**Background**
University labs and schools teach robotics on Linux and want a six-legged walking robot that students can program, carry to a desk and repair. They already own software for one single-board computer, and chargers for 7.4 V lithium packs.

**Goals**
- Each foot can be set anywhere within its reach: ahead, sideways and up.
- Walk on level floors at 60 mm/s or more with 0.3 kg of sensors on its back, raising the feet at least 10 mm.
- Run for 0.4 h on a charge at a mean draw of 40 W.
- Report its own attitude and heading.
- Keep its belly at least 25 mm off the floor when standing, and survive sinking on to it when power fails.
- Stop all leg drives at one blow of an open palm, up to 50 N.
- Let a student change the battery without tools.

**Constraints**
- 300 robots a year; works cost at most 600 euros each.
- At most 2.5 kg with battery, without sensors.
- Stand and walk within a 450 mm square.
- Dry rooms, 10 to 35 °C.
- Computer: BeagleBone Black, 86.4 x 54.6 mm, with four 3.2 mm holes and two 2 x 23 headers at 2.54 mm pitch. Its network, USB, power and memory card stay within reach.
- Lithium packs must have passed UN 38.3 for shipping.
- The maker is a small robotics firm. It has a general workshop for machining, sheet metal, welding, printing and wiring. Local and online suppliers offer moulding, casting, extrusion, stamping, finishing, circuit boards and catalogue parts.

The designer's answer:

**What one leg must hold**

1. **Three drives a leg, 18 in all.** Two a leg would save six drives, but the foot could then only move on a surface, not to any point. Each leg gets an upright swing axis, a level lift axis 27 mm further out, and a parallel knee 76 mm beyond that.

2. **The load case is a tripod.** On three feet, the lone middle leg carries most. With the feet 31 mm outside their lift axes, the middle foot stands 69 + 27 + 31 = 127 mm from the centreline and the corner feet 50 + 58 cos 32° = 99 mm. The middle leg takes 99 / 226 = 0.44 of the weight. At 2.27 kg plus 0.3 kg, that is 0.44 x 2.57 x 9.81 = 11.1 N.

3. **Standard hobby servos.** They weigh 55 g and stall at 1.08 N m on 6 V; I estimate 0.3 N m as lasting torque. Bus servos that report their load would be better to program, but their price counts 18 times against 600 euros. Larger servos run into the mass limit: 0.23 kg of margin over 18 is 13 g each.

4. **Walk with the feet drawn in.** A wide stance has a 91 mm lever, so the middle lift needs about 1.02 N m, close to stall. At 31 mm it needs 11.1 x 0.031 = 0.34 N m, and 0.38 at the ends of a 40 mm stride. Held half of the time, that is about 0.25 N m root mean square. At 37 mm it would be 0.30 N m, all that the servo can last. The knee also stands 31 mm from the foot's vertical and needs the same 0.34 N m, so feet still closer would only load it more. Raised feet stay 37 mm out, within the fold's limit. A foot dragging at a friction of 0.5 asks 11.1 x 0.5 x 0.058 = 0.32 N m of the swing, briefly.

**Hips that don't hang on a servo shaft**

5. **A bearing under each swing servo.** In the wide stance a foot loads its swing axis with 11.2 N x 118 mm = 1.32 N m. Hung from the horn alone, the servo's short shaft would take it all. A pin in a 3 x 8 x 4 mm bearing, about 50 mm below the horn, turns it into a pair of 26 N forces.

6. **Two crossed brackets.** The swing servo stands upright in one bent bracket; the lift servo stands on end in its mirror image, bolted back to back. One flat outline thus serves 12 places. A machined hip block would need several set-ups.

7. **A single thigh plate on one side.** A second plate would need an idler bearing at each joint. The price is an offset of 19 mm between thigh and shin, which twists the thigh with 0.21 N m. Over the 11.4 mm of metal left across its hub and spare holes that is 3 x 210 / (11.4 x 2.28²) = 11 MPa. A dragging foot's 5.5 N, 67 mm from the thigh's line, adds 0.37 N m and 19 MPa. It also bends the plate at the knee with 5.5 N x 85 mm = 0.47 N m, but there the plate is wider and 37.9 mm of metal is left: 6 x 470 / (37.9 x 2.28²) = 14 MPa. 5052-H32 yields at about 190 MPa. Servo play will show at the foot.

8. **Travel limited by the controller.** Swing is 35° each way, lift -40 to 80°, fold 20 to 150°. Corner legs are centred 32° outward. Neighbours may turn only 45° toward each other in total, and high and low lifts narrow the fold; otherwise knees, feet and hips meet.

**A body that is mostly wiring space**

9. **Two rows of legs on a long body.** Six axes on a circle at the same 87 mm spacing would walk equally well in every direction, but put opposite axes 174 mm apart instead of 138. Nobody asks for that, and the long body leaves more of the 450 mm.

10. **Two aluminium plates 50 mm apart on four brass pillars.** They are 2.28 mm 5052. Printed nylon would be about forty times less stiff at equal thickness. Battery, regulators and servo board lie between the plates. All wiring but the battery's hangs from the deck, so once the pack is out the belly plate comes off without another plug being pulled.

11. **Computer on top.** It sits in a printed nylon case with its sockets at the ends. A plug-on board with gyroscopes, accelerometers, magnetometer and barometer gives attitude and heading.

**Feeding and stopping 18 servos**

12. **A 3.0 Ah bought pack.** It holds 7.4 x 3.0 = 22 Wh, or 0.55 h at 40 W. Building packs would put the shipping tests on us. A full pack gives 8.4 V, too much for the servos, so a 6 V regulator feeds them. All starting at once draw 18 x 2.4 = 43 A; it gives 50 A for 5 s.

13. **The stop opens the regulator's on/off loop.** A small button can't break 43 A. The mushroom stands on a tongue 112 mm from the middle, where nothing taller on the deck lies within 40 mm. The servo board measures each servo's current and, once its firmware is written, opens the same loop on overload.

**Making 300 a year**

- Plates, thighs and shins: laser-cut, then drilled, reamed or tapped, and tumbled. Stamping dies would have to be paid off over 1,800 thighs a year.
- Brackets: laser-cut, three bends, tapped and reamed after bending.
- Pivot pins and pillars: turned from bar.
- Case, lid and battery tray: sintered PA12, with no mould to pay for.
- Foot caps: moulded NBR; 1,800 a year justify a small mould.
- Both circuit boards: made and assembled by machine.
- Servos, horns, bearings, pack, regulators, plugs and hub: bought.

**Assembly and service**

1. Lay the deck upside down; fit horns, pillars, stop button, servo board and power harness.
2. Build each leg aside. Hold each servo at centre while its link goes on; up to 7.2° remains from the 25 teeth and is stored as an offset.
3. Hang the legs on the deck, thread the knee leads through their sleeves, then plug and tie all leads in the open.
4. Set the belly plate, with bearings and tray, over the six pins and screw it down.
5. Turn the robot over; fit case, computer and hub.
6. Slide in the pack, close its strap and join its plugs by hand.

**Check against the brief**

- Feet placed in three directions: met, within the coupled limits.
- Speed: 40 mm in 0.54 s is 74 mm/s; to be tested with payload.
- Foot lift: met, 15 mm at mid-step.
- Payload: torque holds only if my estimate of 0.3 N m does, which must be measured on a servo, as 0.25 N m leaves just a tenth to the sit-down level. The servo board is to have the robot sit down at 0.65 A, or about 0.28 N m. With the feet 31 mm out, 0.25 N m draws 0.7 x 0.25 / 0.30 = 0.58 A; at 37 mm it would be 0.70 A, and the robot couldn't keep walking. Walking with payload and servo heating are to be tested. The lid has no screw holes for sensors, so they go on adhesive pads.
- 0.4 h at 40 W: the pack suffices; the draw is to be tested.
- Attitude and heading: sensors fitted; calibration to be tested.
- Belly: met, 32 mm under its rubber feet. The limp landing is to be tested.
- Stop: a 50 N palm gives 72 MPa in the deck, well under yield; the button's maker must confirm that it bears the blow too. Stopping relies on the regulator obeying; pulling the battery plug is the second way. In the wide stance the far legs will give way under the blow, and on three feet or on its belly the robot may tip, because the button then stands outside its support. To be tested. On three feet 50 N x 42 mm outweighs 22 N x 58 mm, so it tips toward the raised far foot: the button must move inward, unless that foot is shown to catch the robot. On its belly 50 N x 64 mm outweighs 22 N x 48 mm, so the robot rocks about 4°, on to the ends of its far pivot pins. There 22 N x 85 mm outweighs 50 N x 27 mm, and it goes no further.
- Battery change without tools: met, strap and both plugs open by hand.
- Mass: adding up the parts gives about 2.27 kg, within 2.5, but with sensors it uses up most of the lasting torque. Weigh the first robot.
- 450 mm square: met, about 390 mm across the shins in the wide stance.
- Computer and charger voltage: met; network, USB, power and memory card are reached at the case's ends, and the pack is 7.4 V.
- UN 38.3: to be confirmed from the pack's papers.
- Dry rooms: suited, though nothing is sealed; 35 °C to be tested.
- 600 euros: not costed; parts and labour must be priced for 300 a year. Hobby servos, die-free sheet parts and printed nylon serve it.

The wide stance stays open: with payload it takes about 0.42 N m even on six feet, over the lasting 0.3. The buyer must be asked whether short stands will do, and hasn't answered yet. Joints have no brakes, as the brief lets the robot sink. Overload protection is missed: it depends on firmware still to be written, which I don't accept, as a jammed servo makes up to 6 x 2.4 = 14 W of heat and can cause burns. The servo board needs a current trip that works without firmware. Its circuit, level and delay are to be worked out: it must let a servo start at 2.4 A, yet stop a hot one that is jammed at 1.8 A.

The model that follows doesn't have this trip, and the robot isn't released to students without it.

design.py (build123d, millimetres) builds the pieces and their assembly, and ends with product, the parts list, where each made piece names the folder of its shop programs. Its other words: bodies: what moves as one, the first standing still; joins: how the copies of a body hold; joints: a tree, each at 0 in the pose drawn; cables: drawn only; order: each copy with the way it comes from, and how far; show: about six seconds of the product at work; yearly: how many are made in a year; spec: the ratings, loads, sizes and flows of such a product; drives: what moves each axis; tools: tool points with their payload; balances: it walks, flies, swims or balances; tolerances: datums, sizes and fits that matter, by piece. Part 1 of 3:

FILE: design.py
import math
from collections import namedtuple

from build123d import *


# ---------------------------------------------------------------- axes and pose
CORNER_X, CORNER_Y, MIDDLE_X = 50, 85, 69  # swing axes
COXA, THIGH_L = 27, 76  # swing axis to lift axis, lift axis to knee
SWING_Z, LIFT_Z = 72, 63  # seat of the swing servos' ears; lift axes
LIFT_SEAT = 3  # the lift and knee servos' ears lie this far ahead of the swing axis
SPLAY, SWING_RANGE = 32, 35  # corner legs at mid travel; travel to each side. The three ranges are the controller's limits
LIFT_RANGE = (-40, 80)  # thigh above level
FOLD_RANGE = (20, 150)  # foot folded down from the thigh's line
HIGH_LIFT, HIGH_FOLD = 55, 42  # above this lift the controller keeps at least this fold, so that the shin's top passes the lift bracket
LOW_LIFT, LOW_FOLD = -30, 145  # and below this lift at most this fold, so that the foot passes under the hip
PAIR_SWING = 45  # two neighbours together swing at most this far toward each other from mid travel, so that one's knee servo passes the other's thigh
# name, side, row, swing toward the far end, lean of the knee servo
POSE = [("near right", 1, -1, -25, 21), ("middle right", 1, 0, 1, 20), ("far right", 1, 1, 31, 20),
        ("near left", -1, -1, -31, 24), ("middle left", -1, 0, 6, 18), ("far left", -1, 1, 34, 20)]

# ---------------------------------------------------------------- standard servo, 40.7 x 19.7 x 42.9 (z = 0 under its ears)
SERVO_L, SERVO_W, SERVO_MID = 40.7, 19.7, 10
SERVO_BELOW, SERVO_TOP, SERVO_BOSS, SPLINE_TOP = 26.6, 9.2, 12, 16.3
EAR_L, EAR_W, EAR_T = 54, 18.6, 2.5
EAR_HOLES = [(SERVO_MID + i * 24, j * 5) for i in (-1, 1) for j in (-1, 1)]
EAR_SCREW_L, EAR_HEAD = 8, (7, 2.6)  # JIS B1111 M4 pan head: it stands clear of the case's end
SPLINE_TEETH, SPLINE_D, SPLINE_ROOT, SPLINE_LEAD = 25, 5.9, 5.35, 0.6  # 25T servo spline
GROMMET_X, GROMMET_Z = SERVO_MID - SERVO_L / 2 - 3, -23.4

# ---------------------------------------------------------------- stock 25T horn (on the servo's axes)
HORN_D, HORN_T, HORN_FACE, HORN_BACK, HORN_TOP = 20, 2, 16.5, 12.5, 18.9
HORN_NECK_D, HORN_HUB_D, HORN_WEB, HORN_CHAMFER = 9, 9.4, 1, 0.3
HORN_PCD, HORN_POCKET_D, SPLINE_PLAY = 14.5, 6.5, 0.05
HUB_HOLE, M2_CLEAR, SPARE_HOLE, M3_CLEAR = 9.6, 2.2, 1.5, 3.4
HUB_SEAT = 9.5  # reamed in the deck: it pilots a swing horn's hub over the bearing below
CLINCH_HOLE = 4.2  # for M3 self-clinching nuts and stand-offs
PIN_HOLE, PIN_MOUTH = 3.5, 4.1  # reamed H7 and countersunk, for the pivot pins

# ---------------------------------------------------------------- plates
PLATE, SHEET = 2.28, 1.9  # stock sheet for the plates and for the brackets
LOBE_R, END_Y, WAIST_X = 12, 79, 34
WAIST_CORNERS = ((17, 22), (58, 30))  # y and radius of the two turns of each waist
PILLAR_L, PILLAR_AF, PILLAR_THREAD = 50, 5.5, 7
PILLARS = [(i * 30, j * 36) for i in (-1, 1) for j in (-1, 1)]
DECK_Z = SWING_Z + HORN_FACE  # underside of the top plate
DECK_TOP = DECK_Z + PLATE
FLOOR_Z = DECK_Z - PILLAR_L  # upper face of the bottom plate
BELLY_Z = FLOOR_Z - PLATE
SLEEVE_IN, SLEEVE_SLOT, SLEEVE_D, SLEEVE_BELOW = 18.5, (10.5, 7.5), 6.5, 6
SIDE_SLOT_X, SIDE_SLOT = 36.5, (24, 4)
STOP_AT, STOP_PAD, STOP_ROOT, STOP_BLEND = (0, 112), 11, 16, 6  # the stop button stands on a tongue at the deck's far end, 40 from all that is taller: a palm lands on it
BUMPERS, BUMPER = [(i * 29, j * 48) for i in (-1, 1) for j in (-1, 1)], (10, 4)  # rubber feet that the limp robot lands on

THIGH_R = 12
THIGH_BACK = [(36, 18, 6), (68, 38.5, 6), (THIGH_L + THIGH_R, 38.5, 7)]  # x, y, radius of its corners
THIGH_BELLY = (43, -5.5, 6)
THIGH_WINDOW = [(34.5, 5.5, 0.4), (62, 5.5, 2.5), (60.5, 18.5, 1.5)]

SHIN_TOP, SHIN_HEEL, SHIN_IN = 38.5, -18.5, -9.5
SHIN_FRONT = [(13.5, SHIN_TOP, 4), (27.5, -31, 8), (15, -71, 30)]  # x, y, radius of its corners
SHIN_BACK = [(13, -43, 6), (7, SHIN_HEEL, 9)]
TOE, TOE_R = (-8.5, -107.5), 2
NOTCH_PLAY = 0.25
CAP_MOUTH, CAP_WALL, CAP_SIDE, CAP_GRIP = -89.5, 1.3, 1.1, 0.2

# ---------------------------------------------------------------- servo bracket (on the servo's axes)
BEND_R = SHEET
WEB_IN = COXA / 2 - SHEET
BRACKET_L, TAB_END, TONGUE_TOP, WEB_BOTTOM, RELIEF = 61, 9.5, 11, -26, 2
FOOT_W = 18
BOLT_SQUARE, WEB_HOLE_D = 13, 7
BOLT_MID = ((SWING_Z - LIFT_Z - LIFT_SEAT) / 2, -(SWING_Z - LIFT_Z + LIFT_SEAT) / 2)
BOLTS = [(BOLT_MID[0] + i * BOLT_SQUARE / 2, BOLT_MID[1] + j * BOLT_SQUARE / 2) for i in (-1, 1) for j in (-1, 1)]
WEB_SLOT, WEB_SLOT_AT = (12, 3.4), (25, -15.5)

# ---------------------------------------------------------------- lower pivot: F693ZZ, 3 x 8 x 4, flange 9.5 x 0.9
BEARING_D, BEARING_W, FLANGE_D, FLANGE_T, RING_D, BEARING_SEAT = 8, 4, 9.5, 0.9, 4.9, 7.99
BALL_D, BALL_PCD = 1.6, 5.5
PIN_D, PIN_L, PIN_TIP = 2.96, 8, 0.6  # turned h8, it has 0.03 to 0.05 of play in the bore of 2.992 to 3 and floats endwise: the horn alone sets the hip's height
PIN_SEAT, PIN_LEAD = 3.54, 0.5  # turned h7: 0.016 to 0.04 tight in the bracket's foot; a cone leads it in
PIN_HEAD = (5, 2.3)  # the servo's case lies 0.6 above it and keeps the pin in
FOOT_DROP = 29.5  # ear seat to the inside of the bracket's foot, which stays 1.2 above the bearing

# ---------------------------------------------------------------- computer (x and y as in the robot)
CASE_W, CASE_NEAR, CASE_FAR, CASE_WALL, CASE_H = 62, -56.5, 39, 2.2, 25
CASE_FEET, CASE_FLOOR, LID_T = 1.8, 2, 2
LUG_X, LUG_R, LUG_L, LUG_BLEND = 32.3, 4, 7, 6
CASE_MID, CASE_L = (CASE_NEAR + CASE_FAR) / 2, CASE_FAR - CASE_NEAR
CASE_Z = DECK_TOP + CASE_FEET
LID_Z = CASE_Z + CASE_H
LID_SCREWS = [(i * LUG_X, y) for i in (-1, 1) for y in (CASE_NEAR + LUG_R, CASE_FAR - LUG_R)]
CASE_SCREWS = [(i * x, y) for i in (-1, 1) for x, y in ((24, -24), (12, 28))]
RIDGE_Y, RIDGE = 20, (60, 12, 8.5)
BLOCK_AT, BLOCK = (-22.5, -8), (9, 24, 3.5)
LAMP_AT = (17, -2)
BOARD_T = 1.6
CPU_W, CPU_L, CPU_NEAR, CPU_RISE = 54.6, 86.4, -53, 8  # BeagleBone Black
CPU_FAR = CPU_NEAR + CPU_L
CPU_Z = CASE_Z + CPU_RISE
CPU_TOP = CPU_Z + BOARD_T
CPU_HOLES = [(i * x, CPU_NEAR + y) for i in (-1, 1) for x, y in ((24.1, 14.6), (20.95, 80.6))]
PITCH, HEADER_X, HEADER_Y, HEADER_PINS, HEADER_H = 2.54, 24.13, -5.37, 23, 8.5  # BeagleBone P8 and P9
RJ45_X, RJ45, RJ45_FACE = -2.2, (16, 21.3, 13.5), -55.7
JACK_X, MINI_USB_X, HOST_X, HOST_Z = 17.6, -16.6, 10.8, 3.8
MINI_USB_WINDOW, MINI_USB_SILL = (12, 12.4), 1.5  # takes a mini B plug's overmould of 10.6 x 8.5
JACK_WINDOW, JACK_WINDOW_X = (13, 11.8), JACK_X - 0.7  # the power lamp shines out beside the jack
PRY_X, PRY_NOTCH = 21, (2.5, 1, 1.2)  # two notches in the seam take a blade that lifts the lid
CARD_X, CARD, CARD_PROUD, CARD_HOLDER = -9, (11, 15, 0.8), 2.5, (13, 14, 1.9)  # microSD
CARD_SCOOP = (19, 5, 20)  # a fingertip's way to the card
USB_A, HOST_FACE = (12, 4.5, 9), CPU_FAR + 0.8
CAPE_W, CAPE_GAP = 56, 11
CAPE_Z = CPU_TOP + CAPE_GAP
CAPE_TOP = CAPE_Z + BOARD_T
SIGNAL_SOCKETS = [(-16.5, -33, 0), (-16.5, -41, 0), (-16.5, -49, 0), (-7, -28, 0), (10, -28, 0), (17.5, -19, 90), (-11, 8.5, 0), (1, 8.5, 0), (13, 8.5, 0),
                  (17.5, -28, 90), (16.5, -49, 0)]
POWER_SOCKET = (14.5, -42.5)
SH, GH = (6, 2.9, 4.25), (8.25, 4.25, 4.05)  # JST SH and GH upright sockets, four ways
SH_WIRE = 0.8  # 28 AWG: the thickest insulation that a JST SH contact takes
HUB_AT, HUB = (-5, 63.5), (64, 15, 17.5)  # it leaves a finger's room behind the case
HUB_PORTS, STICK_PORTS, HUB_LEAD_X = (-24, -8), (4.5, 13), 20
HOST_PLUG, HOST_RELIEF = (15, 12.5, 7.6), (9, 1.5)  # up-angled plug; place and height of its cable relief
TAPE, PAD = 1, 2  # double-sided tape; hook-and-loop pads, closed
PLUG_GRIP = 0.03  # plugs hold by friction in their sockets
HUB_Z = DECK_TOP + PAD
STOP_THREAD, STOP_BEZEL, STOP_BODY, STOP_NUT = (12, 9), (15, 2), (10, 17), (14, 2)  # latching push button for a 12 mm hole
STOP_STEM, STOP_CAP, STOP_GAP, STOP_TRAVEL = 6, (16, 4), 3.5, 3

# ---------------------------------------------------------------- between the plates: all that is wired hangs on the deck and its pillars
CONTROLLER_AT, CONTROLLER, STANDOFF_L = (0, 41), (50, 62), 8  # its sockets look down
CONTROLLER_HOLES = [(i * 21, j * 27) for i in (-1, 1) for j in (-1, 1)]
PORT_X, PORT_ROWS, PORT_PITCH = 19, 15, 3.8
PORTS = [(-side * PORT_X, row * PORT_ROWS + k * PORT_PITCH) for _, side, row, _, _ in POSE for k in (-1, 0, 1)]
INLET_AT, USB_AT, SERIAL_AT, CUTOFF_AT = (0, -24.5), (1, 25), (-11.5, 25.5), (12.9, -25.5)
XT60, XT60_POLES, XT60_GRIP, XT60_CUPS = (15.6, 8.1, 15.7), 7.2, 8, 3  # Amass XT60
PACK_AT, PACK = (8, -40), (34, 76, 33)  # two-cell pack
GUARD_Y, GUARD = -61, (8, 30, 21)  # the pack's sleeved protection board, on its right side
GUARD_X = PACK_AT[0] + (PACK[0] + GUARD[0]) / 2
PACK_FACE, PACK_REAR = PACK_AT[1] - PACK[1] / 2, PACK_AT[1] + PACK[1] / 2
TRAY_WALL, TRAY_FLOOR, TRAY_PLAY, TRAY_HEADROOM, TRAY_LEAD = 1.2, 1, 0.5, 1, 0.4  # the pack slides into a closed tray
PACK_PROUD, BUFFER = 2, 2  # the pack stands out of the tray's mouth, so that the strap draws it against the foam on the rear wall
LINER, LINER_BACK = (24, 40), 8  # felt under the tray's roof keeps the pack down, and lets it swell
PACK_Z = FLOOR_Z + TRAY_FLOOR
TRAY_W, TRAY_H = PACK[0] + 2 * (TRAY_PLAY + TRAY_WALL), TRAY_FLOOR + PACK[2] + TRAY_HEADROOM + TRAY_WALL
TRAY_MOUTH, TRAY_REAR = PACK_FACE + PACK_PROUD, PACK_REAR + BUFFER + TRAY_WALL
TRAY_BOSS = (8, 7)  # for M3 inserts
TRAY_SCREWS = [(PACK_AT[0] - TRAY_W / 2 - TRAY_BOSS[0] / 2 + 1, -64), (18, TRAY_REAR + TRAY_BOSS[0] / 2 - 1)]  # on the left wall and on the rear wall
TIE_RELIEF = (17, 9)  # in the tray's upper right edge, for the tie on the near right pillar
STRAP_X, STRAP_W, STRAP_T, STRAP_PLAY = 13, 20, 1.2, 1
STRAP_BAR, STRAP_BAR_Y, STRAP_PASS, STRAP_POST = (4, 2), -71, 2, 2  # a bridge on the tray's roof, round which the strap is closed on itself
STRAP_LAP = 30  # its free end lies on a hook pad under the belly
MAINS_AT = (-25, -76, 46)  # back of the battery socket, stowed: the pair draws out 35 on its leads, to where fingers get round both halves
TIE_W, TIE_T, TIE_LOCK = 2.5, 1, (4, 4.4, 4.4)  # cable ties
LEAD_D = 2.8  # a flat three-wire servo lead of 22 AWG, drawn round
BUNDLE_AT, BUNDLE_PITCH, LEAD_TIE_Z = 6.2, 3, (70, 72, 67)  # each leg's leads are tied beside a pillar: near, middle and far row
FUSE, FUSE_LEAD, AUX_FUSE_AT = (11, 26, 20), 9, (-26, -6)
FUSE_Z, FUSE_BACK, FUSE_TIE_DOWN = 65.5, 8, 12.5  # the main holder hangs cap down beside a pillar, and the socket's leads slide under it
BEC_AT, BEC = (0, -28), (40, 52, 12)  # servo regulator, with its heat plate on the deck
AUX_AT, AUX = (1, -66.5), (13, 22, 7)  # computer regulator
ALARM_Y, ALARM_Z, ALARM, ALARM_PAD = -71, 51.5, (11.5, 30, 33), (18, 16)  # it is taped to the tray's left side
ALARM_X = PACK_AT[0] - TRAY_W / 2 - TAPE - ALARM[0] / 2
BALANCE = (4.2, 8, 9.8)  # JST XH plug, three ways

LOW = (Align.CENTER, Align.CENTER, Align.MIN)
HIGH = (Align.CENTER, Align.CENTER, Align.MAX)
UP, DOWN = Vector(0, 0, 1), Vector(0, 0, -1)


# ================================================================ sketch helpers
def polar(r, degrees):
    return Vector(r * math.cos(math.radians(degrees)), r * math.sin(math.radians(degrees)))


def touch(centre, r, point, way):
    """Where a line from point touches the circle; way 1 lies anticlockwise of the point, seen from the centre."""
    d = Vector(point[:2]) - Vector(centre)
    p = Vector(centre) + polar(r, math.degrees(math.atan2(d.Y, d.X) + way * math.acos(r / d.length)))
    return p.X, p.Y


def rounded(corners):
    """A face through corners (x, y) or (x, y, radius)."""
    with BuildSketch(mode=Mode.PRIVATE) as outline:
        with BuildLine():
            Polyline(*[c[:2] for c in corners], close=True)
        make_face()
        for x, y, r in (c for c in corners if len(c) == 3):
            fillet(outline.vertices().sort_by_distance((x, y, 0))[0], r)
    face = outline.face()
    return face if face.normal_at().Z > 0 else -face


def spline_points(outer, root):
    return [tuple(polar((root if k % 2 else outer) / 2, k * 180 / SPLINE_TEETH))[:2] for k in range(2 * SPLINE_TEETH)]


def horn_holes(hub):
    """The hub's hole, two screw holes along x and two spare holes."""
    with BuildSketch(mode=Mode.PRIVATE) as holes:
        Circle(hub / 2)
        with PolarLocations(HORN_PCD / 2, 2):
            Circle(M2_CLEAR / 2)
        with PolarLocations(HORN_PCD / 2, 2, start_angle=90):
            Circle(SPARE_HOLE / 2)
    return holes.sketch


# ================================================================ where the legs stand
Leg = namedtuple("Leg", "name side row swing lift lean axis out back seats thigh shin")


def place_leg(name, side, row, swing, lean):
    axis = Vector(side * (CORNER_X if row else MIDDLE_X), row * CORNER_Y, 0)
    c, s = tuple(polar(1, swing))[:2]
    out, back = Vector(side * c, s, 0), Vector(-side * s, c, 0)
    slope = lambda degrees: out * polar(1, degrees).X + UP * polar(1, degrees).Y
    toe_drop = -Vector(TOE).rotate(Axis.Z, lean).Y + TOE_R + CAP_WALL
    lift = math.degrees(math.asin((toe_drop - LIFT_Z) / THIGH_L))  # sets the foot on the floor
    hip = axis + out * COXA - back * LIFT_SEAT + UP * LIFT_Z
    knee = hip + slope(lift) * THIGH_L
    seats = [Plane(axis + UP * SWING_Z, back, UP), Plane(hip, UP, -back), Plane(knee, slope(lean + 90), -back)]
    flip = PLATE * (side < 0)  # a left leg's plates are the right leg's, turned over
    thigh = Plane(hip - back * (HORN_FACE + flip), slope(lift), -back * side)
    shin = Plane(knee + back * (PLATE - flip), slope(lean), -back * side)
    return Leg(name, side, row, swing, lift, lean, axis, out, back, seats, thigh, shin)


LEGS = [place_leg(*pose) for pose in POSE]
AXES = [(leg.axis.X, leg.axis.Y) for leg in LEGS]


def inward(leg):
    """From a swing axis along its lobe toward the body."""
    return Vector(-leg.side * polar(1, SPLAY * leg.row).X, -polar(1, SPLAY * leg.row).Y, 0)


# ================================================================ made pieces
def body_outline():
    """Six lobes, a waist between each two, and a hollow arc at each end."""
    corner, middle = (CORNER_X, CORNER_Y), (MIDDLE_X, 0)
    inner, outer = [(WAIST_X, y, r) for y, r in WAIST_CORNERS]
    rise = CORNER_Y - END_Y
    end_r = (CORNER_X ** 2 + rise ** 2 - LOBE_R ** 2) / (2 * (LOBE_R + rise))
    end_centre = Vector(0, END_Y + end_r)
    meet = Vector(corner) + (end_centre - Vector(corner)).normalized() * LOBE_R
    with BuildSketch(mode=Mode.PRIVATE) as outline:
        add(rounded([(0, 0), middle, touch(middle, LOBE_R, inner, -1), inner, outer, touch(corner, LOBE_R, outer, 1), corner, (meet.X, meet.Y), (0, meet.Y)]))
        with Locations(end_centre):
            Circle(end_r, mode=Mode.SUBTRACT)
        with Locations(corner, middle):
            Circle(LOBE_R)
        mirror(about=Plane.XZ)
        mirror(about=Plane.YZ)
    return outline.sketch


CONTROLLER_SCREWS = [(CONTROLLER_AT[0] + x, CONTROLLER_AT[1] + y) for x, y in CONTROLLER_HOLES]


def make_top_plate():
    outline, holes = body_outline(), horn_holes(HUB_SEAT)
    left, right = [(i * STOP_ROOT, END_Y) for i in (-1, 1)]
    tongue = rounded([left, right, touch(STOP_AT, STOP_PAD, right, 1), STOP_AT, touch(STOP_AT, STOP_PAD, left, -1)])
    with BuildPart() as plate:
        with BuildSketch() as deck:
            add(outline)
            add(tongue)
            with Locations(STOP_AT):
                Circle(STOP_PAD)
            fillet(deck.vertices().sort_by_distance((0, END_Y, 0))[:2], STOP_BLEND)
            with Locations(STOP_AT):
                Circle(STOP_THREAD[0] / 2 + 0.15, mode=Mode.SUBTRACT)
            with Locations(*AXES):
                add(holes, mode=Mode.SUBTRACT)
            for leg in LEGS:  # the sleeves dive through these
                with Locations(leg.axis + inward(leg) * SLEEVE_IN):
                    SlotOverall(*SLEEVE_SLOT, rotation=leg.side * leg.row * SPLAY, mode=Mode.SUBTRACT)
            with GridLocations(2 * SIDE_SLOT_X, 0, 2, 1):
                SlotOverall(*SIDE_SLOT, rotation=90, mode=Mode.SUBTRACT)
        extrude(amount=PLATE)
        with Locations(*PILLARS):
            Hole(M3_CLEAR / 2)
        with Locations(*CASE_SCREWS, *CONTROLLER_SCREWS):
            Hole(CLINCH_HOLE / 2)
    return plate.part


def make_bottom_plate():
    outline = body_outline()
    with BuildPart() as plate:
        with BuildSketch():
            add(outline)
            with Locations((STRAP_X, PACK_FACE)):  # the strap bears on a square edge in this notch
                RectangleRounded(STRAP_W + 2 * STRAP_PLAY, STRAP_W, 0.8, align=(Align.CENTER, Align.MAX), mode=Mode.SUBTRACT)
        extrude(amount=PLATE)
        with Locations(*AXES):
            Hole(BEARING_SEAT / 2)  # reamed, the bearings are pressed in from above
        with Locations(*PILLARS, *TRAY_SCREWS):
            Hole(M3_CLEAR / 2)
    return plate.part


def make_thigh():
    hip, knee, holes = (0, 0), (THIGH_L, 0), horn_holes(HUB_HOLE)
    outline = rounded([hip, touch(hip, THIGH_R, THIGH_BACK[0], 1), *THIGH_BACK, (THIGH_L + THIGH_R, 0), knee,
                       touch(knee, THIGH_R, THIGH_BELLY, 1), THIGH_BELLY, touch(hip, THIGH_R, THIGH_BELLY, -1)])
    window = rounded(THIGH_WINDOW)
    with BuildPart() as thigh:
        with BuildSketch():
            add(outline)
            with Locations(hip, knee):
                Circle(THIGH_R)
                add(holes, mode=Mode.SUBTRACT)
            add(window, mode=Mode.SUBTRACT)
        extrude(amount=PLATE)
    return thigh.part


SHIN_HOLES = [(y, x) for x, y in EAR_HOLES]


def make_shin():
    outline = rounded([(SHIN_IN, SHIN_TOP, 1.5), *SHIN_FRONT, touch(TOE, TOE_R, SHIN_FRONT[-1], -1), TOE,
                       touch(TOE, TOE_R, SHIN_BACK[0], 1), *SHIN_BACK, (SHIN_IN, SHIN_HEEL, 1.5)])
    with BuildPart() as shin:
        with BuildSketch():
            add(outline)
            with Locations(TOE):
                Circle(TOE_R)
            with Locations((-SERVO_W / 2, SERVO_MID)):  # open notch for the standard servo's case
                RectangleRounded(2 * (SERVO_W + NOTCH_PLAY), SERVO_L + 2 * NOTCH_PLAY, 1, mode=Mode.SUBTRACT)
        extrude(amount=PLATE)
        with Locations(*SHIN_HOLES):
            Hole(4 / 2)  # M4
    return shin.part


def toe_profile(grow, mouth):
    """The shin's tip, grown all round, from the level of mouth down."""
    front, back = touch(TOE, TOE_R, SHIN_FRONT[-1], -1), touch(TOE, TOE_R, SHIN_BACK[0], 1)
    sides = []
    for start, end in ((front, SHIN_FRONT[-1]), (back, SHIN_BACK[0])):
        p = Vector(TOE) + (Vector(start) - Vector(TOE)) * (1 + grow / TOE_R)
        sides.append([(p.X, p.Y), (p.X + (mouth - p.Y) * (end[0] - start[0]) / (end[1] - start[1]), mouth)])
    flanks = rounded([TOE, *sides[0], *sides[1][::-1]])
    with BuildSketch(mode=Mode.PRIVATE) as profile:
        add(flanks)
        with Locations(TOE):
            Circle(TOE_R + grow)
    return profile.sketch


CAP_AXIS = (Vector(SHIN_FRONT[-1][:2]) - Vector(TOE)).normalized() + (Vector(SHIN_BACK[0][:2]) - Vector(TOE)).normalized()
CAP_TURN = math.degrees(math.atan2(CAP_AXIS.X, CAP_AXIS.Y))
CAP_FRAME = Rot(0, 0, CAP_TURN) * Pos(-TOE[0], -TOE[1], -PLATE / 2)  # the shin, seen from its cap


def make_foot_cap():
    """A flat rubber sock along y, with its origin in the toe."""
    outside, pocket = toe_profile(CAP_WALL, CAP_MOUTH), toe_profile(-CAP_GRIP, CAP_MOUTH + 1)
    middle = Plane(CAP_FRAME * Pos(0, 0, PLATE / 2))
    with BuildPart() as cap:
        with BuildSketch(middle):
            add(outside)
        extrude(amount=PLATE / 2 + CAP_SIDE, both=True)
        mouth = cap.faces().sort_by(Axis.Y)[-1]
        fillet([e for e in cap.edges() if abs(e.center().Z) > PLATE / 2 and e not in mouth.edges()], 1.5)
        with BuildSketch(middle):
            add(pocket)
        extrude(amount=PLATE / 2 - CAP_GRIP, both=True, mode=Mode.SUBTRACT)
    return cap.part


TAB_IN = SERVO_L / 2 + NOTCH_PLAY  # from the servo's middle to a tab
BEND_Y = WEB_IN - BEND_R  # where the tabs and the foot become flat
TAB_BEND_Z, FOOT_BEND_Z = -SHEET - BEND_R, -FOOT_DROP + BEND_R


def bracket_web():
    """The web as it lies in the blank: x along the servo, y up its shaft."""
    with BuildSketch(mode=Mode.PRIVATE) as web:
        with Locations((SERVO_MID, WEB_BOTTOM)):
            Rectangle(BRACKET_L, TAB_BEND_Z - WEB_BOTTOM, align=(Align.CENTER, Align.MIN))
            Rectangle(2 * (TAB_IN - RELIEF), TONGUE_TOP - WEB_BOTTOM, align=(Align.CENTER, Align.MIN))
        fillet(web.vertices().group_by(Axis.Y)[0] + web.vertices().group_by(Axis.Y)[-1], 2)
        with Locations((0, FOOT_BEND_Z)):
            Rectangle(FOOT_W, WEB_BOTTOM - FOOT_BEND_Z, align=(Align.CENTER, Align.MIN))
        with Locations(*[(SERVO_MID + i * (TAB_IN - RELIEF / 2), TAB_BEND_Z) for i in (-1, 1)]):
            SlotOverall(2 * RELIEF, RELIEF, rotation=90, mode=Mode.SUBTRACT)
        with Locations(*[(SERVO_MID + i * WEB_SLOT_AT[0], WEB_SLOT_AT[1]) for i in (-1, 1)]):
            SlotOverall(*WEB_SLOT, rotation=90, mode=Mode.SUBTRACT)
        with Locations(BOLT_MID):
            Circle(WEB_HOLE_D / 2, mode=Mode.SUBTRACT)
    return web.sketch


def bracket(bolt_d):
    """A web at +y with two ear tabs and a pivot foot folded off it."""
    web, tab_w = bracket_web(), BRACKET_L / 2 - TAB_IN
    tabs = [SERVO_MID + i * (TAB_IN + tab_w / 2) for i in (-1, 1)]
    with BuildPart() as part:
        with BuildSketch(Plane.XZ.offset(-WEB_IN - SHEET)):
            add(web)
            with Locations(*BOLTS):
                Circle(bolt_d / 2, mode=Mode.SUBTRACT)
        extrude(amount=SHEET)
        for x, width, z, up in [*[(x, tab_w, TAB_BEND_Z, Align.MIN) for x in tabs], (0, FOOT_W, FOOT_BEND_Z, Align.MAX)]:
            with BuildSketch(Plane.YZ.offset(x)):  # the bends
                with Locations((BEND_Y, z)):
                    Circle(BEND_R + SHEET)
                    Circle(BEND_R, mode=Mode.SUBTRACT)
                    Rectangle(2 * (BEND_R + SHEET), 2 * (BEND_R + SHEET), align=(Align.MIN, up), mode=Mode.INTERSECT)
            extrude(amount=width / 2, both=True)
        with BuildSketch() as flats:
            with Locations(*[(x, BEND_Y) for x in tabs]):
                Rectangle(tab_w, BEND_Y + TAB_END, align=(Align.CENTER, Align.MAX))
            fillet(flats.vertices().group_by(Axis.Y)[0], 1)
            with Locations(*EAR_HOLES):
                Circle(4 / 2, mode=Mode.SUBTRACT)  # M4, for the standard servo's ears
        extrude(amount=-SHEET)
        with BuildSketch(Plane.XY.offset(-FOOT_DROP)):
            Rectangle(FOOT_W, BEND_Y, align=(Align.CENTER, Align.MIN))
            Circle(FOOT_W / 2)
        extrude(amount=-SHEET)
        with Locations((0, 0, -FOOT_DROP)):
            CounterSinkHole(PIN_HOLE / 2, PIN_MOUTH / 2, SHEET, counter_sink_angle=90)  # the upright bracket of a pair takes the pivot pin here
    return part.part


def make_left_bracket():
    return bracket(M3_CLEAR)


def make_right_bracket():
    """The other hand; it takes the clinch nuts for the screws that join a pair."""
    return mirror(bracket(CLINCH_HOLE), Plane.XZ)


def make_pillar():
    with BuildPart() as pillar:
        with BuildSketch():
            RegularPolygon(PILLAR_AF / 2, 6, major_radius=False)
        extrude(amount=PILLAR_L)
        for end in (Plane.XY.offset(PILLAR_L), Plane(z_dir=(0, 0, -1), origin=(0, 0, 0))):
            with Locations(end):
                Cylinder(3 / 2, PILLAR_THREAD, align=HIGH, mode=Mode.SUBTRACT)  # M3
                Cylinder(2.5 / 2, PILLAR_THREAD + 1.5, align=HIGH, mode=Mode.SUBTRACT)
    return pillar.part


def make_pivot_pin():
    """z = 0 is the face under its head; the tapered tip finds the bearing"""
    with BuildPart() as pin:
        Cylinder(PIN_SEAT / 2, SHEET, align=LOW)
        with Locations((0, 0, SHEET)):
            Cone(PIN_SEAT / 2, PIN_D / 2, PIN_LEAD, align=LOW)
        Cylinder(PIN_D / 2, PIN_L, align=LOW)
        chamfer(pin.edges().sort_by(Axis.Z)[-1], PIN_TIP)
        Cylinder(PIN_HEAD[0] / 2, PIN_HEAD[1], align=HIGH)
    return pin.part


def make_battery_tray():
    """A sleeve round the pack, open at the near end; x and y as in the robot, z = 0 on the bottom plate"""
    length, right, from_mouth = TRAY_REAR - TRAY_MOUTH, PACK_AT[0] + TRAY_W / 2, (Align.CENTER, Align.MIN, Align.MIN)
    slot = GUARD_Y + GUARD[1] / 2 + BUFFER - TRAY_MOUTH
    with BuildPart() as tray:
        with Locations((PACK_AT[0], TRAY_MOUTH)):
            Box(TRAY_W, length, TRAY_H, align=from_mouth)
        with Locations(*TRAY_SCREWS):
            Cylinder(TRAY_BOSS[0] / 2, TRAY_BOSS[1], align=LOW)
            Cylinder(4 / 2, TRAY_BOSS[1], align=LOW, mode=Mode.SUBTRACT)
        with Locations((PACK_AT[0], TRAY_MOUTH, TRAY_FLOOR)):
            Box(TRAY_W - 2 * TRAY_WALL, length - TRAY_WALL, PACK[2] + TRAY_HEADROOM, align=from_mouth, mode=Mode.SUBTRACT)
        chamfer(tray.faces().sort_by(Axis.Y)[0].inner_wires()[0].edges(), TRAY_LEAD)
        with Locations((PACK_AT[0], PACK_FACE)):  # the floor runs on as a lip, so the pouch never lies over bare metal
            Box(TRAY_W, PACK_PROUD + TRAY_LEAD, TRAY_FLOOR, align=from_mouth)
        with Locations((GUARD_X, TRAY_MOUTH)):  # the protection board slides in a slot, on a shelf
            Box(GUARD[0], slot, TRAY_FLOOR, align=from_mouth)
            with Locations((0, 0, TRAY_FLOOR)):
                Box(GUARD[0], slot, GUARD[2] + TRAY_HEADROOM, align=from_mouth, mode=Mode.SUBTRACT)
        with Locations((right, PILLARS[2][1] + BUNDLE_AT / 2, TRAY_H)):
            Box(2 * TRAY_WALL, *TIE_RELIEF, align=HIGH, mode=Mode.SUBTRACT)
        with Locations((STRAP_X, STRAP_BAR_Y, TRAY_H)):
            Box(STRAP_W + 2 * (STRAP_PLAY + STRAP_POST), STRAP_BAR[0], STRAP_PASS + STRAP_BAR[1], align=LOW)
            Box(STRAP_W + 2 * STRAP_PLAY, STRAP_BAR[0], STRAP_PASS, align=LOW, mode=Mode.SUBTRACT)
    return tray.part


def case_outline():
    """A lug at each corner, blended into the side."""
    side, lug, end = CASE_W / 2, LUG_X + LUG_R, CASE_L / 2
    quarter = rounded([(0, 0), (side, 0), (side, end - LUG_L - LUG_BLEND, LUG_R), (lug, end - LUG_L, LUG_R), (lug, end, LUG_R), (0, end)])
    with BuildSketch(mode=Mode.PRIVATE) as outline:
        add(quarter)
        mirror(about=Plane.XZ)
        mirror(about=Plane.YZ)
    return Pos(0, CASE_MID) * outline.sketch


CASE_ROOM = (CASE_W - 2 * CASE_WALL, CASE_L - 2 * CASE_WALL)


def make_case():
    """The computer's tub; z = 0 is its underside."""
    outline, board = case_outline(), CPU_RISE + BOARD_T
    with BuildPart() as case:
        with BuildSketch():
            add(outline)
        extrude(amount=CASE_H)
        chamfer(case.faces().sort_by(Axis.Z)[0].edges(), 0.5)
        with BuildSketch(Plane.XY.offset(CASE_FLOOR)):
            with Locations((0, CASE_MID)):
                RectangleRounded(*CASE_ROOM, 4)
        extrude(amount=CASE_H, mode=Mode.SUBTRACT)
        with Locations(*CASE_SCREWS):  # feet
            Cylinder(5, CASE_FEET, align=HIGH)
            Hole(3.6 / 2)
        with Locations(*[(x, y, CPU_RISE) for x, y in CPU_HOLES]):  # bosses for M3 inserts
            Cylinder(4, CPU_RISE - CASE_FLOOR, align=HIGH)
            Hole(4 / 2, CPU_RISE - CASE_FLOOR)
        with Locations(*[(x, y, CASE_H) for x, y in LID_SCREWS]):  # for M2.5 inserts
            Hole(3.5 / 2, 7.5)
        with BuildSketch(Plane.XZ.offset(-CASE_NEAR)):  # RJ45, 5.5 x 2.1 jack and mini USB
            with Locations((RJ45_X, board + RJ45[2] / 2)):
                Rectangle(RJ45[0] + 0.8, RJ45[2] + 0.8)
            with Locations((JACK_WINDOW_X, board + 5.5)):
                RectangleRounded(*JACK_WINDOW, 0.5)
            with Locations((MINI_USB_X, MINI_USB_SILL)):
                Rectangle(*MINI_USB_WINDOW, align=(Align.CENTER, Align.MIN))
        extrude(amount=-CASE_WALL - 0.5, mode=Mode.SUBTRACT)
        with Locations((0, CASE_NEAR, CASE_H)), GridLocations(2 * PRY_X, 0, 2, 1):
            Box(*PRY_NOTCH, align=(Align.CENTER, Align.MIN, Align.MAX), mode=Mode.SUBTRACT)
        with BuildSketch(Plane.XZ.offset(-CASE_FAR)):  # USB host and memory card
            with Locations((HOST_X, board + HOST_Z)):
                RectangleRounded(17, 9, 1)
            with Locations((CARD_X, 0)):
                RectangleRounded(CARD_SCOOP[0], 2 * CARD_SCOOP[2], 4)
        extrude(amount=CARD_SCOOP[1], mode=Mode.SUBTRACT)
    return case.part


def make_lid():
    """z = 0 is the face that lies on the tub."""
    outline = case_outline()
    with BuildPart() as lid:
        with BuildSketch():
            add(outline)
        extrude(amount=LID_T)
        fillet(lid.faces().sort_by(Axis.Z)[-1].edges(), 0.9)
        for at, (w, l, h) in (((0, RIDGE_Y), RIDGE), (BLOCK_AT, BLOCK)):
            with Locations((*at, LID_T)):
                Box(w, l, h, align=LOW)
            fillet(lid.edges(Select.LAST).filter_by(lambda e: e.center().Z > LID_T + 0.1), 0.8)
            with Locations(at):
                Box(w - 2 * LID_T, l - 2 * LID_T, h, align=LOW, mode=Mode.SUBTRACT)
        with BuildSketch():  # a lip sets it in the tub
            with Locations((0, CASE_MID)):
                RectangleRounded(CASE_ROOM[0] - 0.5, CASE_ROOM[1] - 0.5, 3.8)
                RectangleRounded(CASE_ROOM[0] - 2.9, CASE_ROOM[1] - 2.9, 2.6, mode=Mode.SUBTRACT)
        extrude(amount=-1)
        with BuildSketch():  # windows for the cape's sockets and lamp
            with Locations(*[Location((x, y), turn) for x, y, turn in SIGNAL_SOCKETS]):
                RectangleRounded(SH[0] + 1.4, SH[1] + 1.6, 0.5)
            with Locations(POWER_SOCKET):
                RectangleRounded(GH[0] + 1.4, GH[1] + 1.6, 0.5)
            with Locations(LAMP_AT):
                Circle(1.3)
        extrude(amount=LID_T, mode=Mode.SUBTRACT)
        with Locations(*[(x, y, LID_T) for x, y in LID_SCREWS]):
            CounterSinkHole(2.9 / 2, 5.6 / 2, counter_sink_angle=90)
    return lid.part


CAPE_NOTCH = (RJ45[0] + 2, RJ45_FACE + RJ45[1] + 1 - CPU_NEAR)


def make_autopilot_board():
    """A BeagleBone cape with the inertial sensors and the barometer"""
    with BuildPart() as board:
        with BuildSketch() as outline:
            with Locations((0, CPU_NEAR)):
                RectangleRounded(CAPE_W, CPU_L, 4, align=(Align.CENTER, Align.MIN))
            with Locations((RJ45_X, CPU_NEAR)):
                RectangleRounded(CAPE_NOTCH[0], 2 * CAPE_NOTCH[1], 1, mode=Mode.SUBTRACT)
        extrude(amount=BOARD_T)
        with Locations(*CPU_HOLES):
            Hole(3.2 / 2)
    return board.part


def make_servo_board():
    """The 18-channel servo controller"""
    with BuildPart() as board:
        with BuildSketch():
            RectangleRounded(*CONTROLLER, 3)
        extrude(amount=BOARD_T)
        with Locations(*CONTROLLER_HOLES):
            Hole(3.2 / 2)
        with Locations(INLET_AT), GridLocations(XT60_POLES, 0, 2, 1):
            Hole(4.5 / 2)  # XT60
    return board.part


# ================================================================ bought pieces
def make_servo_case():
    with BuildPart() as case:
        with BuildSketch(Plane.XY.offset(-SERVO_BELOW)):
            with Locations((SERVO_MID, 0)):
                RectangleRounded(SERVO_L, SERVO_W, 1.2)
        extrude(amount=SERVO_BELOW)
        chamfer(case.faces().sort_by(Axis.Z)[0].edges(), 0.5)
        for seam in (-SERVO_BELOW + 5.4, -3.2):  # bottom cover, middle case, gear cover
            with BuildSketch(Plane.XY.offset(seam)):
                with Locations((SERVO_MID, 0)):
                    Rectangle(SERVO_L + 1, SERVO_W + 1)
                    RectangleRounded(SERVO_L - 0.5, SERVO_W - 0.5, 1, mode=Mode.SUBTRACT)
            extrude(amount=0.3, mode=Mode.SUBTRACT)
        with BuildSketch():
            with Locations((SERVO_MID, 0)):
                RectangleRounded(SERVO_L, SERVO_W, 1.2)
        extrude(amount=SERVO_TOP)
        chamfer(case.faces().sort_by(Axis.Z)[-1].edges(), 0.6)
        with BuildSketch():  # ears with open holes
            with Locations((SERVO_MID, 0)):
                RectangleRounded(EAR_L, EAR_W, 1)
            with Locations(*EAR_HOLES):
                Circle(4.5 / 2, mode=Mode.SUBTRACT)
            with Locations(*[(x + math.copysign(2, x), y) for x, y in EAR_HOLES]):
                Rectangle(4, 2.4, mode=Mode.SUBTRACT)
        extrude(amount=EAR_T)
        with BuildSketch(Plane.XZ):  # ribs on the ears
            with Locations((SERVO_MID, EAR_T)):
                Polygon((-EAR_L / 2 + 0.5, 0), (EAR_L / 2 - 0.5, 0), (SERVO_L / 2, 2), (-SERVO_L / 2, 2), align=None)
        extrude(amount=0.6, both=True)
        with BuildSketch(Plane.XY.offset(SERVO_TOP)):  # hump over the gears
            Circle(8.8)
            with Locations((13.5, 0)):
                RectangleRounded(23, 16, 2)
        extrude(amount=1.6)
        with Locations((0, 0, SERVO_BOSS)):
            Cylinder(6.5, SERVO_BOSS - SERVO_TOP, align=HIGH)
            Hole(6.1 / 2, 8)
        with Locations((GROMMET_X, 0, GROMMET_Z)):
            Box(3.5, 6.6, 3.6, align=(Align.MIN, Align.CENTER, Align.CENTER))
        with Locations((SERVO_MID, 0, -SERVO_BELOW)), GridLocations(SERVO_L - 5.4, SERVO_W - 5.4, 2, 2):  # four long screws
            Cylinder(1.9, 1.4, align=LOW, mode=Mode.SUBTRACT)
            Cone(1.1, 1.6, 1.4, align=LOW)
    return case.part


def make_servo_output():
    with BuildPart() as shaft:
        with Locations((0, 0, SERVO_BOSS - 8)):
            Cylinder(6 / 2, 8.2, align=LOW)
        with BuildSketch(Plane.XY.offset(SERVO_BOSS + 0.2)):
            Polygon(*spline_points(SPLINE_D, SPLINE_ROOT - 0.04), align=None)
        extrude(amount=SPLINE_TOP - SPLINE_LEAD - SERVO_BOSS - 0.2)
        with Locations((0, 0, SPLINE_TOP)):
            Cone(SPLINE_ROOT / 2 - 0.1, SPLINE_ROOT / 2 - 0.4, SPLINE_LEAD, align=HIGH)
            Hole(3 / 2, 6)
    return shaft.part


def make_horn():
    with BuildPart() as horn:
        with BuildSketch(Plane.XZ) as section:
            Polygon((0, HORN_BACK), (HORN_NECK_D / 2, HORN_BACK), (HORN_NECK_D / 2, HORN_FACE - HORN_T), (HORN_D / 2, HORN_FACE - HORN_T),
                    (HORN_D / 2, HORN_FACE), (HORN_HUB_D / 2, HORN_FACE), (HORN_HUB_D / 2, HORN_TOP), (0, HORN_TOP), align=None)
            chamfer([v for v in section.vertices() if v.X > HORN_HUB_D / 2 + 1 or v.X and not HORN_BACK + 1 < v.Y < HORN_TOP - 1], HORN_CHAMFER)
        revolve(axis=Axis.Z)
        with Locations((0, 0, HORN_TOP)):
            CounterBoreHole(3.2 / 2, HORN_POCKET_D / 2, HORN_TOP - SPLINE_TOP - HORN_WEB)
        with Locations((0, 0, HORN_BACK)):
            Cylinder((SPLINE_ROOT + SPLINE_PLAY) / 2, SPLINE_TOP - HORN_BACK, align=LOW, mode=Mode.SUBTRACT)
        with BuildSketch(Plane.XY.offset(HORN_BACK)):  # 25T servo spline
            Polygon(*spline_points(SPLINE_D + SPLINE_PLAY, SPLINE_ROOT + SPLINE_PLAY - 0.04), align=None)
        extrude(amount=SPLINE_TOP - SPLINE_LEAD + 0.1 - HORN_BACK, mode=Mode.SUBTRACT)
        with Locations((0, 0, HORN_FACE)), PolarLocations(HORN_PCD / 2, 4):
            Hole(M2_CLEAR / 2)
    return horn.part


def make_bearing_outer():
    with BuildPart() as ring:
        Cylinder(BEARING_D / 2, BEARING_W, align=LOW)
        chamfer(ring.edges().sort_by(Axis.Z)[-1], 0.3)
        Cylinder(FLANGE_D / 2, FLANGE_T, align=LOW)
        Hole(RING_D / 2 + 0.03)
        with Locations((0, 0, 0), (0, 0, BEARING_W)):  # the shields lie back
            Cylinder(6.8 / 2, 0.6, mode=Mode.SUBTRACT)
        with Locations((0, 0, BEARING_W / 2)):
            Torus(BALL_PCD / 2, BALL_D / 2)
    return ring.part


def make_bearing_inner():
    with BuildPart() as ring:
        Cylinder(RING_D / 2, BEARING_W, align=LOW)
        Hole(3 / 2)
        with Locations((0, 0, BEARING_W / 2)):
            Torus(BALL_PCD / 2, BALL_D / 2 + 0.03, mode=Mode.SUBTRACT)
    return ring.part


def tube(outer, bore, length, align=LOW):
    with BuildPart() as part:
        Cylinder(outer / 2, length, align=align)
        Hole(bore / 2)
    return part.part


def screw(d, length, head_d, head_h, drive):
    """Pan head with a cross or with cross and slot, ISO 7380 button head or ISO 10642 countersunk head with a hexagon socket."""
    r, top, pan = head_d / 2, 0 if drive == "sunk" else head_h, drive in ("cross", "slot")
    with BuildPart() as part:
        with BuildSketch(Plane.XZ):
            with BuildLine():
                tip = [(0, top), (0, -length), (0.38 * d, -length), (d / 2, 0.12 * d - length)]
                if drive == "sunk":
                    Polyline(*tip, (d / 2, -head_h), (r, 0), close=True)
                else:
                    rim, crown = (0.42 * top, 0.55 * r) if pan else (0.15 * top, 0.45 * r)
                    Polyline((crown, top), *tip, (d / 2, 0), (r, 0), (r, rim))
                    RadiusArc((r, rim), (crown, top), -0.8 * r)
            make_face()
        revolve(axis=Axis.Z)
        with BuildSketch(Plane.XY.offset(top)):
            if pan:
                Rectangle(head_d if drive == "slot" else d, 0.2 * d)
                Rectangle(0.2 * d, d)
            else:
                RegularPolygon(d / 3, 6, major_radius=False)
        extrude(amount=-(0.5 if drive == "slot" else 0.6) * head_h, mode=Mode.SUBTRACT)
    return part.part


def nut(d, across, height):
    with BuildPart() as part:
        with BuildSketch():
            RegularPolygon(across / 2, 6, major_radius=False, rotation=30)
        extrude(amount=height)
        Hole(d / 2)
    return part.part


def make_clinch_nut():
    with BuildPart() as part:
        Cylinder(6.3 / 2, 1.5, align=LOW)
        Cylinder(CLINCH_HOLE / 2, 0.9, align=HIGH)
        Hole(3 / 2)
    return part.part


def make_bumper():
    d, h = BUMPER
    with BuildPart() as bumper:
        Cone(0.42 * d, d / 2, h, align=HIGH)
    return bumper.part


def make_cape_spacer():
    with BuildPart() as spacer:
        with BuildSketch():
            RegularPolygon(4.5 / 2, 6, major_radius=False)
        extrude(amount=CAPE_GAP)
        Cylinder(3 / 2, 6, align=HIGH)
        with Locations((0, 0, CAPE_GAP)):
            Hole(3 / 2, 6)
    return spacer.part


def block(size, edge=0):
    with BuildPart() as part:
        Box(*size, align=LOW)
        if edge:
            fillet(part.edges(), edge)
    return part.part

def make_processor_board():
    """BeagleBone Black, 86.4 x 54.6; z = 0 is the board's underside."""
    outline = rounded([(-CPU_W / 2, CPU_NEAR, 6.35), (CPU_W / 2, CPU_NEAR, 6.35), (CPU_W / 2, CPU_FAR, 12.7), (-CPU_W / 2, CPU_FAR, 12.7)])
    with BuildPart() as board:
        extrude(outline, amount=BOARD_T)
        with Locations(*CPU_HOLES):
            Hole(3.2 / 2)
        for x, y, w, l, h in ((0, -8, 15, 15, 1.3), (0, 11, 13, 8, 1.1), (-13, -6, 9, 13, 1), (13, -24, 6, 6, 1), (-11, -27, 4, 4, 1), (-8, 24, 9, 9, 1)):
            with Locations((x, y, BOARD_T)):  # processor, memory, flash, supply, network and video chips
                Box(w, l, h, align=LOW)
        with Locations((0, HEADER_Y, BOARD_T)), GridLocations(2 * HEADER_X, 0, 2, 1):
            Box(2 * PITCH, HEADER_PINS * PITCH, HEADER_H, align=LOW)
        with BuildSketch(Plane.XY.offset(BOARD_T + HEADER_H)):
            with Locations((0, HEADER_Y)), GridLocations(2 * HEADER_X, 0, 2, 1), GridLocations(PITCH, PITCH, 2, HEADER_PINS):
                Circle(0.4)
        extrude(amount=-6.5, mode=Mode.SUBTRACT)
        with Locations((JACK_X, RJ45_FACE + 0.6, BOARD_T)):  # 5.5 x 2.1 jack
            Box(9, 13.6, 10.7, align=(Align.CENTER, Align.MIN, Align.MIN))
        with BuildSketch(Plane.XZ.offset(-RJ45_FACE - 0.6)):
            with Locations((JACK_X, BOARD_T + 6.3)):
                Circle(6.3 / 2)
                Circle(2 / 2, mode=Mode.SUBTRACT)
        extrude(amount=-9, mode=Mode.SUBTRACT)
        with Locations((HOST_X, HOST_FACE, BOARD_T)):  # USB A host
            Box(13.2, 14, 7, align=(Align.CENTER, Align.MAX, Align.MIN))
            with Locations((0, 0, HOST_Z)):
                Box(USB_A[0], USB_A[2], USB_A[1], align=(Align.CENTER, Align.MAX, Align.CENTER), mode=Mode.SUBTRACT)
        with Locations((CARD_X, CPU_FAR, -CARD_HOLDER[2] / 2)):  # microSD holder
            Box(*CARD_HOLDER, align=(Align.CENTER, Align.MAX, Align.CENTER))
            Box(CARD[0] - PLUG_GRIP, CARD[1] - CARD_PROUD, CARD[2] - PLUG_GRIP, align=(Align.CENTER, Align.MAX, Align.CENTER), mode=Mode.SUBTRACT)
    return board.part


def make_ethernet_socket():
    w, l, h = RJ45
    with BuildPart() as socket:
        Box(w, l, h, align=(Align.CENTER, Align.MIN, Align.MIN))
        with BuildSketch(Plane.XZ):  # RJ45, latch down
            for width, z0, z1 in ((11.9, 4, 11), (6.4, 2.4, 4), (4.1, 0.9, 2.4)):
                with Locations((0, z0)):
                    Rectangle(width, z1 - z0, align=(Align.CENTER, Align.MIN))
        extrude(amount=-15, mode=Mode.SUBTRACT)
        with Locations((0, 0, 1.9)), GridLocations(10.8, 0, 2, 1):  # lamp windows
            Box(3, 0.8, 1.8, mode=Mode.SUBTRACT)
    return socket.part


def make_mini_usb_socket():
    with BuildPart() as socket:
        with BuildSketch(Plane.XZ) as shell:
            Polygon((-3.85, -3.9), (3.85, -3.9), (3.85, -2.2), (3.2, 0), (-3.2, 0), (-3.85, -2.2), align=None)
        extrude(amount=-9)
        with BuildSketch(Plane.XZ):
            offset(shell.sketch_local, -0.45, kind=Kind.INTERSECTION)
            with Locations((0, -2.3)):
                Rectangle(4.8, 1, mode=Mode.SUBTRACT)
        extrude(amount=-6, mode=Mode.SUBTRACT)
    return socket.part


def make_cape_header():
    with BuildPart() as header:
        Box(2 * PITCH, HEADER_PINS * PITCH, CAPE_GAP - HEADER_H, align=HIGH)
        with BuildSketch():
            with GridLocations(PITCH, PITCH, 2, HEADER_PINS):
                Circle(0.38)
        extrude(amount=-8.5)
    return header.part


def socket(size, wall=0.5, floor=1):
    """A shrouded upright socket with a key along one side."""
    w, l, h = size
    with BuildPart() as part:
        Box(w, l, h, align=LOW)
        with Locations((0, 0, floor)):
            Box(w - 2 * wall, l - 2 * wall, h, align=LOW, mode=Mode.SUBTRACT)
            with Locations((w / 4, l / 2, 0)):
                Box(1, 2 * wall, h, align=LOW, mode=Mode.SUBTRACT)
    return part.part


def plug(size, grip, wall=0.5, floor=1):
    """The keyed plug for a socket of that size, on the socket's axes; grip is what stands out."""
    w, l, h = size
    with BuildPart() as part:
        with Locations((0, 0, floor)):
            Box(w - 2 * wall + PLUG_GRIP, l - 2 * wall + PLUG_GRIP, h - floor, align=LOW)
            with Locations((w / 4, l / 2 - wall, 0)):
                Box(0.8, 2 * wall, h - floor, align=LOW)
        with BuildSketch(Plane.XY.offset(h)):
            RectangleRounded(*grip[:2], min(grip[:2]) / 5)
        extrude(amount=grip[2])
    return part.part


SERVO_SOCKET, SERVO_PLUG = (8.8, 3.6, 6), (7.8, 2.6, 9)  # three pins at 2.54
USB_SOCKET, USB_PLUG = (7.9, 3, 6), (10.5, 6.5, 14)  # micro USB B
SH_PLUG, GH_PLUG = (5.6, 2.6, 2.2), (7.8, 4, 2.4)


def xt60_section(inset):
    w, l = XT60[0] / 2 - inset, XT60[1] / 2 - inset
    return rounded([(-w, -l, 0.4), (w - 2.4, -l), (w, -l + 2.4), (w, l - 2.4), (w - 2.4, l), (-w, l, 0.4)])


def make_xt60_socket():
    outer, inner = xt60_section(0), xt60_section(0.8)
    with BuildPart() as part:
        extrude(outer, amount=XT60[2])
        extrude(inner.moved(Pos(0, 0, XT60[2])), amount=-7.5, mode=Mode.SUBTRACT)
        with Locations((0, 0, XT60[2] - 7.5)), GridLocations(XT60_POLES, 0, 2, 1):
            Cylinder(3.5 / 2, 6.5, align=LOW)
        with GridLocations(XT60_POLES, 0, 2, 1):  # solder cups
            Cylinder(4.3 / 2, XT60_CUPS, align=HIGH)
    return part.part


def make_xt60_plug():
    """On its socket's axes."""
    outer, inner = xt60_section(0), xt60_section(0.8 - PLUG_GRIP / 2)
    with BuildPart() as part:
        extrude(outer.moved(Pos(0, 0, XT60[2])), amount=XT60_GRIP)
        extrude(inner.moved(Pos(0, 0, XT60[2])), amount=-7.3)
        with Locations((0, 0, XT60[2] - 7.3)), GridLocations(XT60_POLES, 0, 2, 1):
            Cylinder(3.5 / 2, 7, align=LOW, mode=Mode.SUBTRACT)
        with Locations((-1, 0, XT60[2] + XT60_GRIP / 2)), GridLocations(0, XT60[1], 1, 2):  # finger hollows
            Box(9, 1, 4, mode=Mode.SUBTRACT)
    return part.part


def make_usb_hub():
    """Two USB A ports on top and two in its right end; its own lead leaves on top."""
    with BuildPart() as hub:
        Box(*HUB, align=LOW)
        fillet(hub.edges().filter_by(Axis.X), 1.2)
        with Locations(*[(x, 0, HUB[2]) for x in HUB_PORTS]):
            Box(*USB_A, align=HIGH, mode=Mode.SUBTRACT)
        with Locations(*[(HUB[0] / 2, 0, z) for z in STICK_PORTS]):
            Box(USB_A[2], USB_A[0], USB_A[1], align=(Align.MAX, Align.CENTER, Align.CENTER), mode=Mode.SUBTRACT)
    return hub.part


def make_host_plug():
    """An up-angled USB A plug that points to -y, from the middle of the socket's face"""
    with BuildPart() as part:
        Box(*HOST_PLUG, align=(Align.CENTER, Align.MIN, Align.CENTER))
        fillet(part.edges().filter_by(Axis.Y), 1.2)
        Box(USB_A[0] + PLUG_GRIP, USB_A[2], USB_A[1] + PLUG_GRIP, align=(Align.CENTER, Align.MAX, Align.CENTER))
        with Locations((0, HOST_RELIEF[0], HOST_PLUG[2] / 2)):
            Cone(2.6, 2, HOST_RELIEF[1], align=LOW)
    return part.part


def usb_stick(size, relief=0):
    """A USB A plug that points down, under a body of that size."""
    with BuildPart() as stick:
        Box(*size, align=LOW)
        fillet(stick.edges().filter_by(lambda e: e.center().Z > 1), 1.2)
        Box(USB_A[0] + PLUG_GRIP, USB_A[1] + PLUG_GRIP, USB_A[2], align=HIGH)
        if relief:
            with Locations((0, 0, size[2])):
                Box(*CABLE_STEP, align=LOW)
                Cone(2.6, 2.2, relief, align=LOW)
    return stick.part


CABLE_PLUG, CABLE_STEP, CABLE_RELIEF = (14, 8, 18), (9.5, 5.5, 2), 3


def make_strap():
    """From the tray's bridge down over the pack's face and round the bottom plate's edge, with its spare as a loose tail; y and z as in the robot."""
    top, front, t, roof, pad = PACK_Z + PACK[2], PACK_FACE, STRAP_T, FLOOR_Z + TRAY_H, BELLY_Z - TAPE
    end = front + PACK_PROUD + STRAP_LAP
    inside = rounded([(front, pad, TAPE), (end, pad), (end, roof), (front, roof, PACK_PROUD)])
    with BuildPart() as strap:
        with BuildSketch(Plane.YZ):
            offset(inside, t)
            add(inside, mode=Mode.SUBTRACT)
            with Locations((end, pad), (STRAP_BAR_Y, top)):
                Rectangle(2 * STRAP_LAP, 2 * TRAY_H, align=(Align.MIN, Align.MIN), mode=Mode.SUBTRACT)
            with Locations((end, pad)):
                Rectangle(2 * t, 4 * t, align=(Align.MIN, Align.CENTER), mode=Mode.SUBTRACT)
            with Locations((STRAP_BAR_Y, roof + STRAP_PASS + STRAP_BAR[1] / 2)):
                RectangleRounded(STRAP_BAR[0] + 2 * t, STRAP_BAR[1] + 2 * t, t)
                Rectangle(*STRAP_BAR, mode=Mode.SUBTRACT)
        extrude(amount=STRAP_W / 2, both=True)
        with BuildSketch(Plane((0, front, top), (1, 0, 0), (0, -1, 0))) as tail:
            with BuildLine():
                RadiusArc((STRAP_W / 2 - 1, -2.5), (2, 14), 18)
                Line((2, 14), (-6, 14))
                RadiusArc((-6, 14), (-21.5, -5.5), -26)
                RadiusArc((-21.5, -5.5), (-9, -2.5), -20)
                Line((-9, -2.5), (STRAP_W / 2 - 1, -2.5))
            make_face()
            fillet(tail.vertices().sort_by(Axis.X)[0], 1.5)
        extrude(amount=t + 0.6)
    return strap.part


def make_cell_alarm():
    with BuildPart() as alarm:
        Box(*ALARM, align=LOW)
        fillet(alarm.edges().filter_by(Axis.Z), 1.5)
        with BuildSketch(Plane.XZ.offset(ALARM[1] / 2)):  # the buzzer's grille
            with Locations((1.5, 19)):
                SlotOverall(15, 4.6, rotation=90)
                with GridLocations(0, 2.8, 1, 4):
                    Rectangle(7, 0.7, rotation=30, mode=Mode.SUBTRACT)
        extrude(amount=-1.5, mode=Mode.SUBTRACT)
        with Locations((1.5, -ALARM[1] / 2, 5.5)):
            Box(BALANCE[0] - PLUG_GRIP, 3, BALANCE[2] - PLUG_GRIP, align=(Align.CENTER, Align.MIN, Align.CENTER), mode=Mode.SUBTRACT)  # JST XH, three ways
    return alarm.part


def make_fuse_holder():
    with BuildPart() as holder:
        Box(*FUSE[:2], FUSE[2] - 6, align=LOW)
        Box(FUSE[0] - 1.5, FUSE[1] - 6, FUSE[2], align=LOW)  # cap over the blade fuse
        fillet(holder.edges().filter_by(Axis.Z), 1.5)
    return holder.part


def make_stop_switch():
    """z = 0 is the deck's top; the body has two solder tags."""
    with BuildPart() as switch:
        Cylinder(STOP_BEZEL[0] / 2, STOP_BEZEL[1], align=LOW)
        chamfer(switch.edges().sort_by(Axis.Z)[-1], 0.6)
        for d, length in (STOP_THREAD, STOP_BODY):
            Cylinder(d / 2, length, align=HIGH)
        with Locations((0, 0, -STOP_BODY[1])), GridLocations(STOP_BODY[0] / 2, 0, 2, 1):
            Box(0.5, 2, 3, align=HIGH)
        with Locations((0, 0, STOP_BEZEL[1])):
            Hole(STOP_STEM / 2 + 0.05, 2 * STOP_TRAVEL)
    return switch.part


def make_stop_button():
    """A mushroom cap on its plunger, drawn released; z = 0 is the top of the bezel."""
    with BuildPart() as button:
        with Locations((0, 0, STOP_GAP)):
            Cylinder(STOP_CAP[0] / 2, STOP_CAP[1], align=LOW)
            fillet(button.edges().sort_by(Axis.Z)[-1], 3)
            Cylinder(STOP_STEM / 2, STOP_GAP + STOP_TRAVEL, align=HIGH)
    return button.part


def cable_tie(inside, lock_x):
    """Drawn tight round a face in the XY plane, with its lock at +x"""
    with BuildPart() as tie:
        with BuildSketch():
            offset(inside, TIE_T)
            add(inside, mode=Mode.SUBTRACT)
        extrude(amount=TIE_W / 2, both=True)
        with Locations((lock_x, 0)):
            Box(*TIE_LOCK, align=(Align.MIN, Align.CENTER, Align.CENTER))
    return tie.part


def make_lead_tie():
    """Round a pillar at the origin and the leads beside it at +y."""
    side, corner, end = PILLAR_AF / 2, PILLAR_AF / math.sqrt(3), BUNDLE_AT + BUNDLE_PITCH
    return cable_tie(rounded([(0, -corner), (side, -corner / 2), (side, corner / 2), (BUNDLE_PITCH, BUNDLE_AT - LEAD_D / 2), (BUNDLE_PITCH, end, LEAD_D / 2),
                              (-BUNDLE_PITCH, end, LEAD_D / 2), (-BUNDLE_PITCH, BUNDLE_AT - LEAD_D / 2), (-side, corner / 2), (-side, -corner / 2)]), side)


HIP_STRIP = BRACKET_L / 2 - WEB_SLOT_AT[0] - WEB_SLOT[1] / 2  # between the swing bracket's rear slot and its edge
HIP_TIE = Vector(WEB_IN, SERVO_MID + (BRACKET_L - HIP_STRIP) / 2, SWING_Z + WEB_SLOT_AT[1])  # outward, toward the far end, z


def make_hip_tie():
    """Through the swing bracket's rear slot, round the web's edge and the lift lead on its inner face."""
    return cable_tie(rounded([(SHEET, -HIP_STRIP / 2), (SHEET, HIP_STRIP / 2), (-LEAD_D, HIP_STRIP / 2, 1), (-LEAD_D, -HIP_STRIP / 2, 1)]), SHEET)
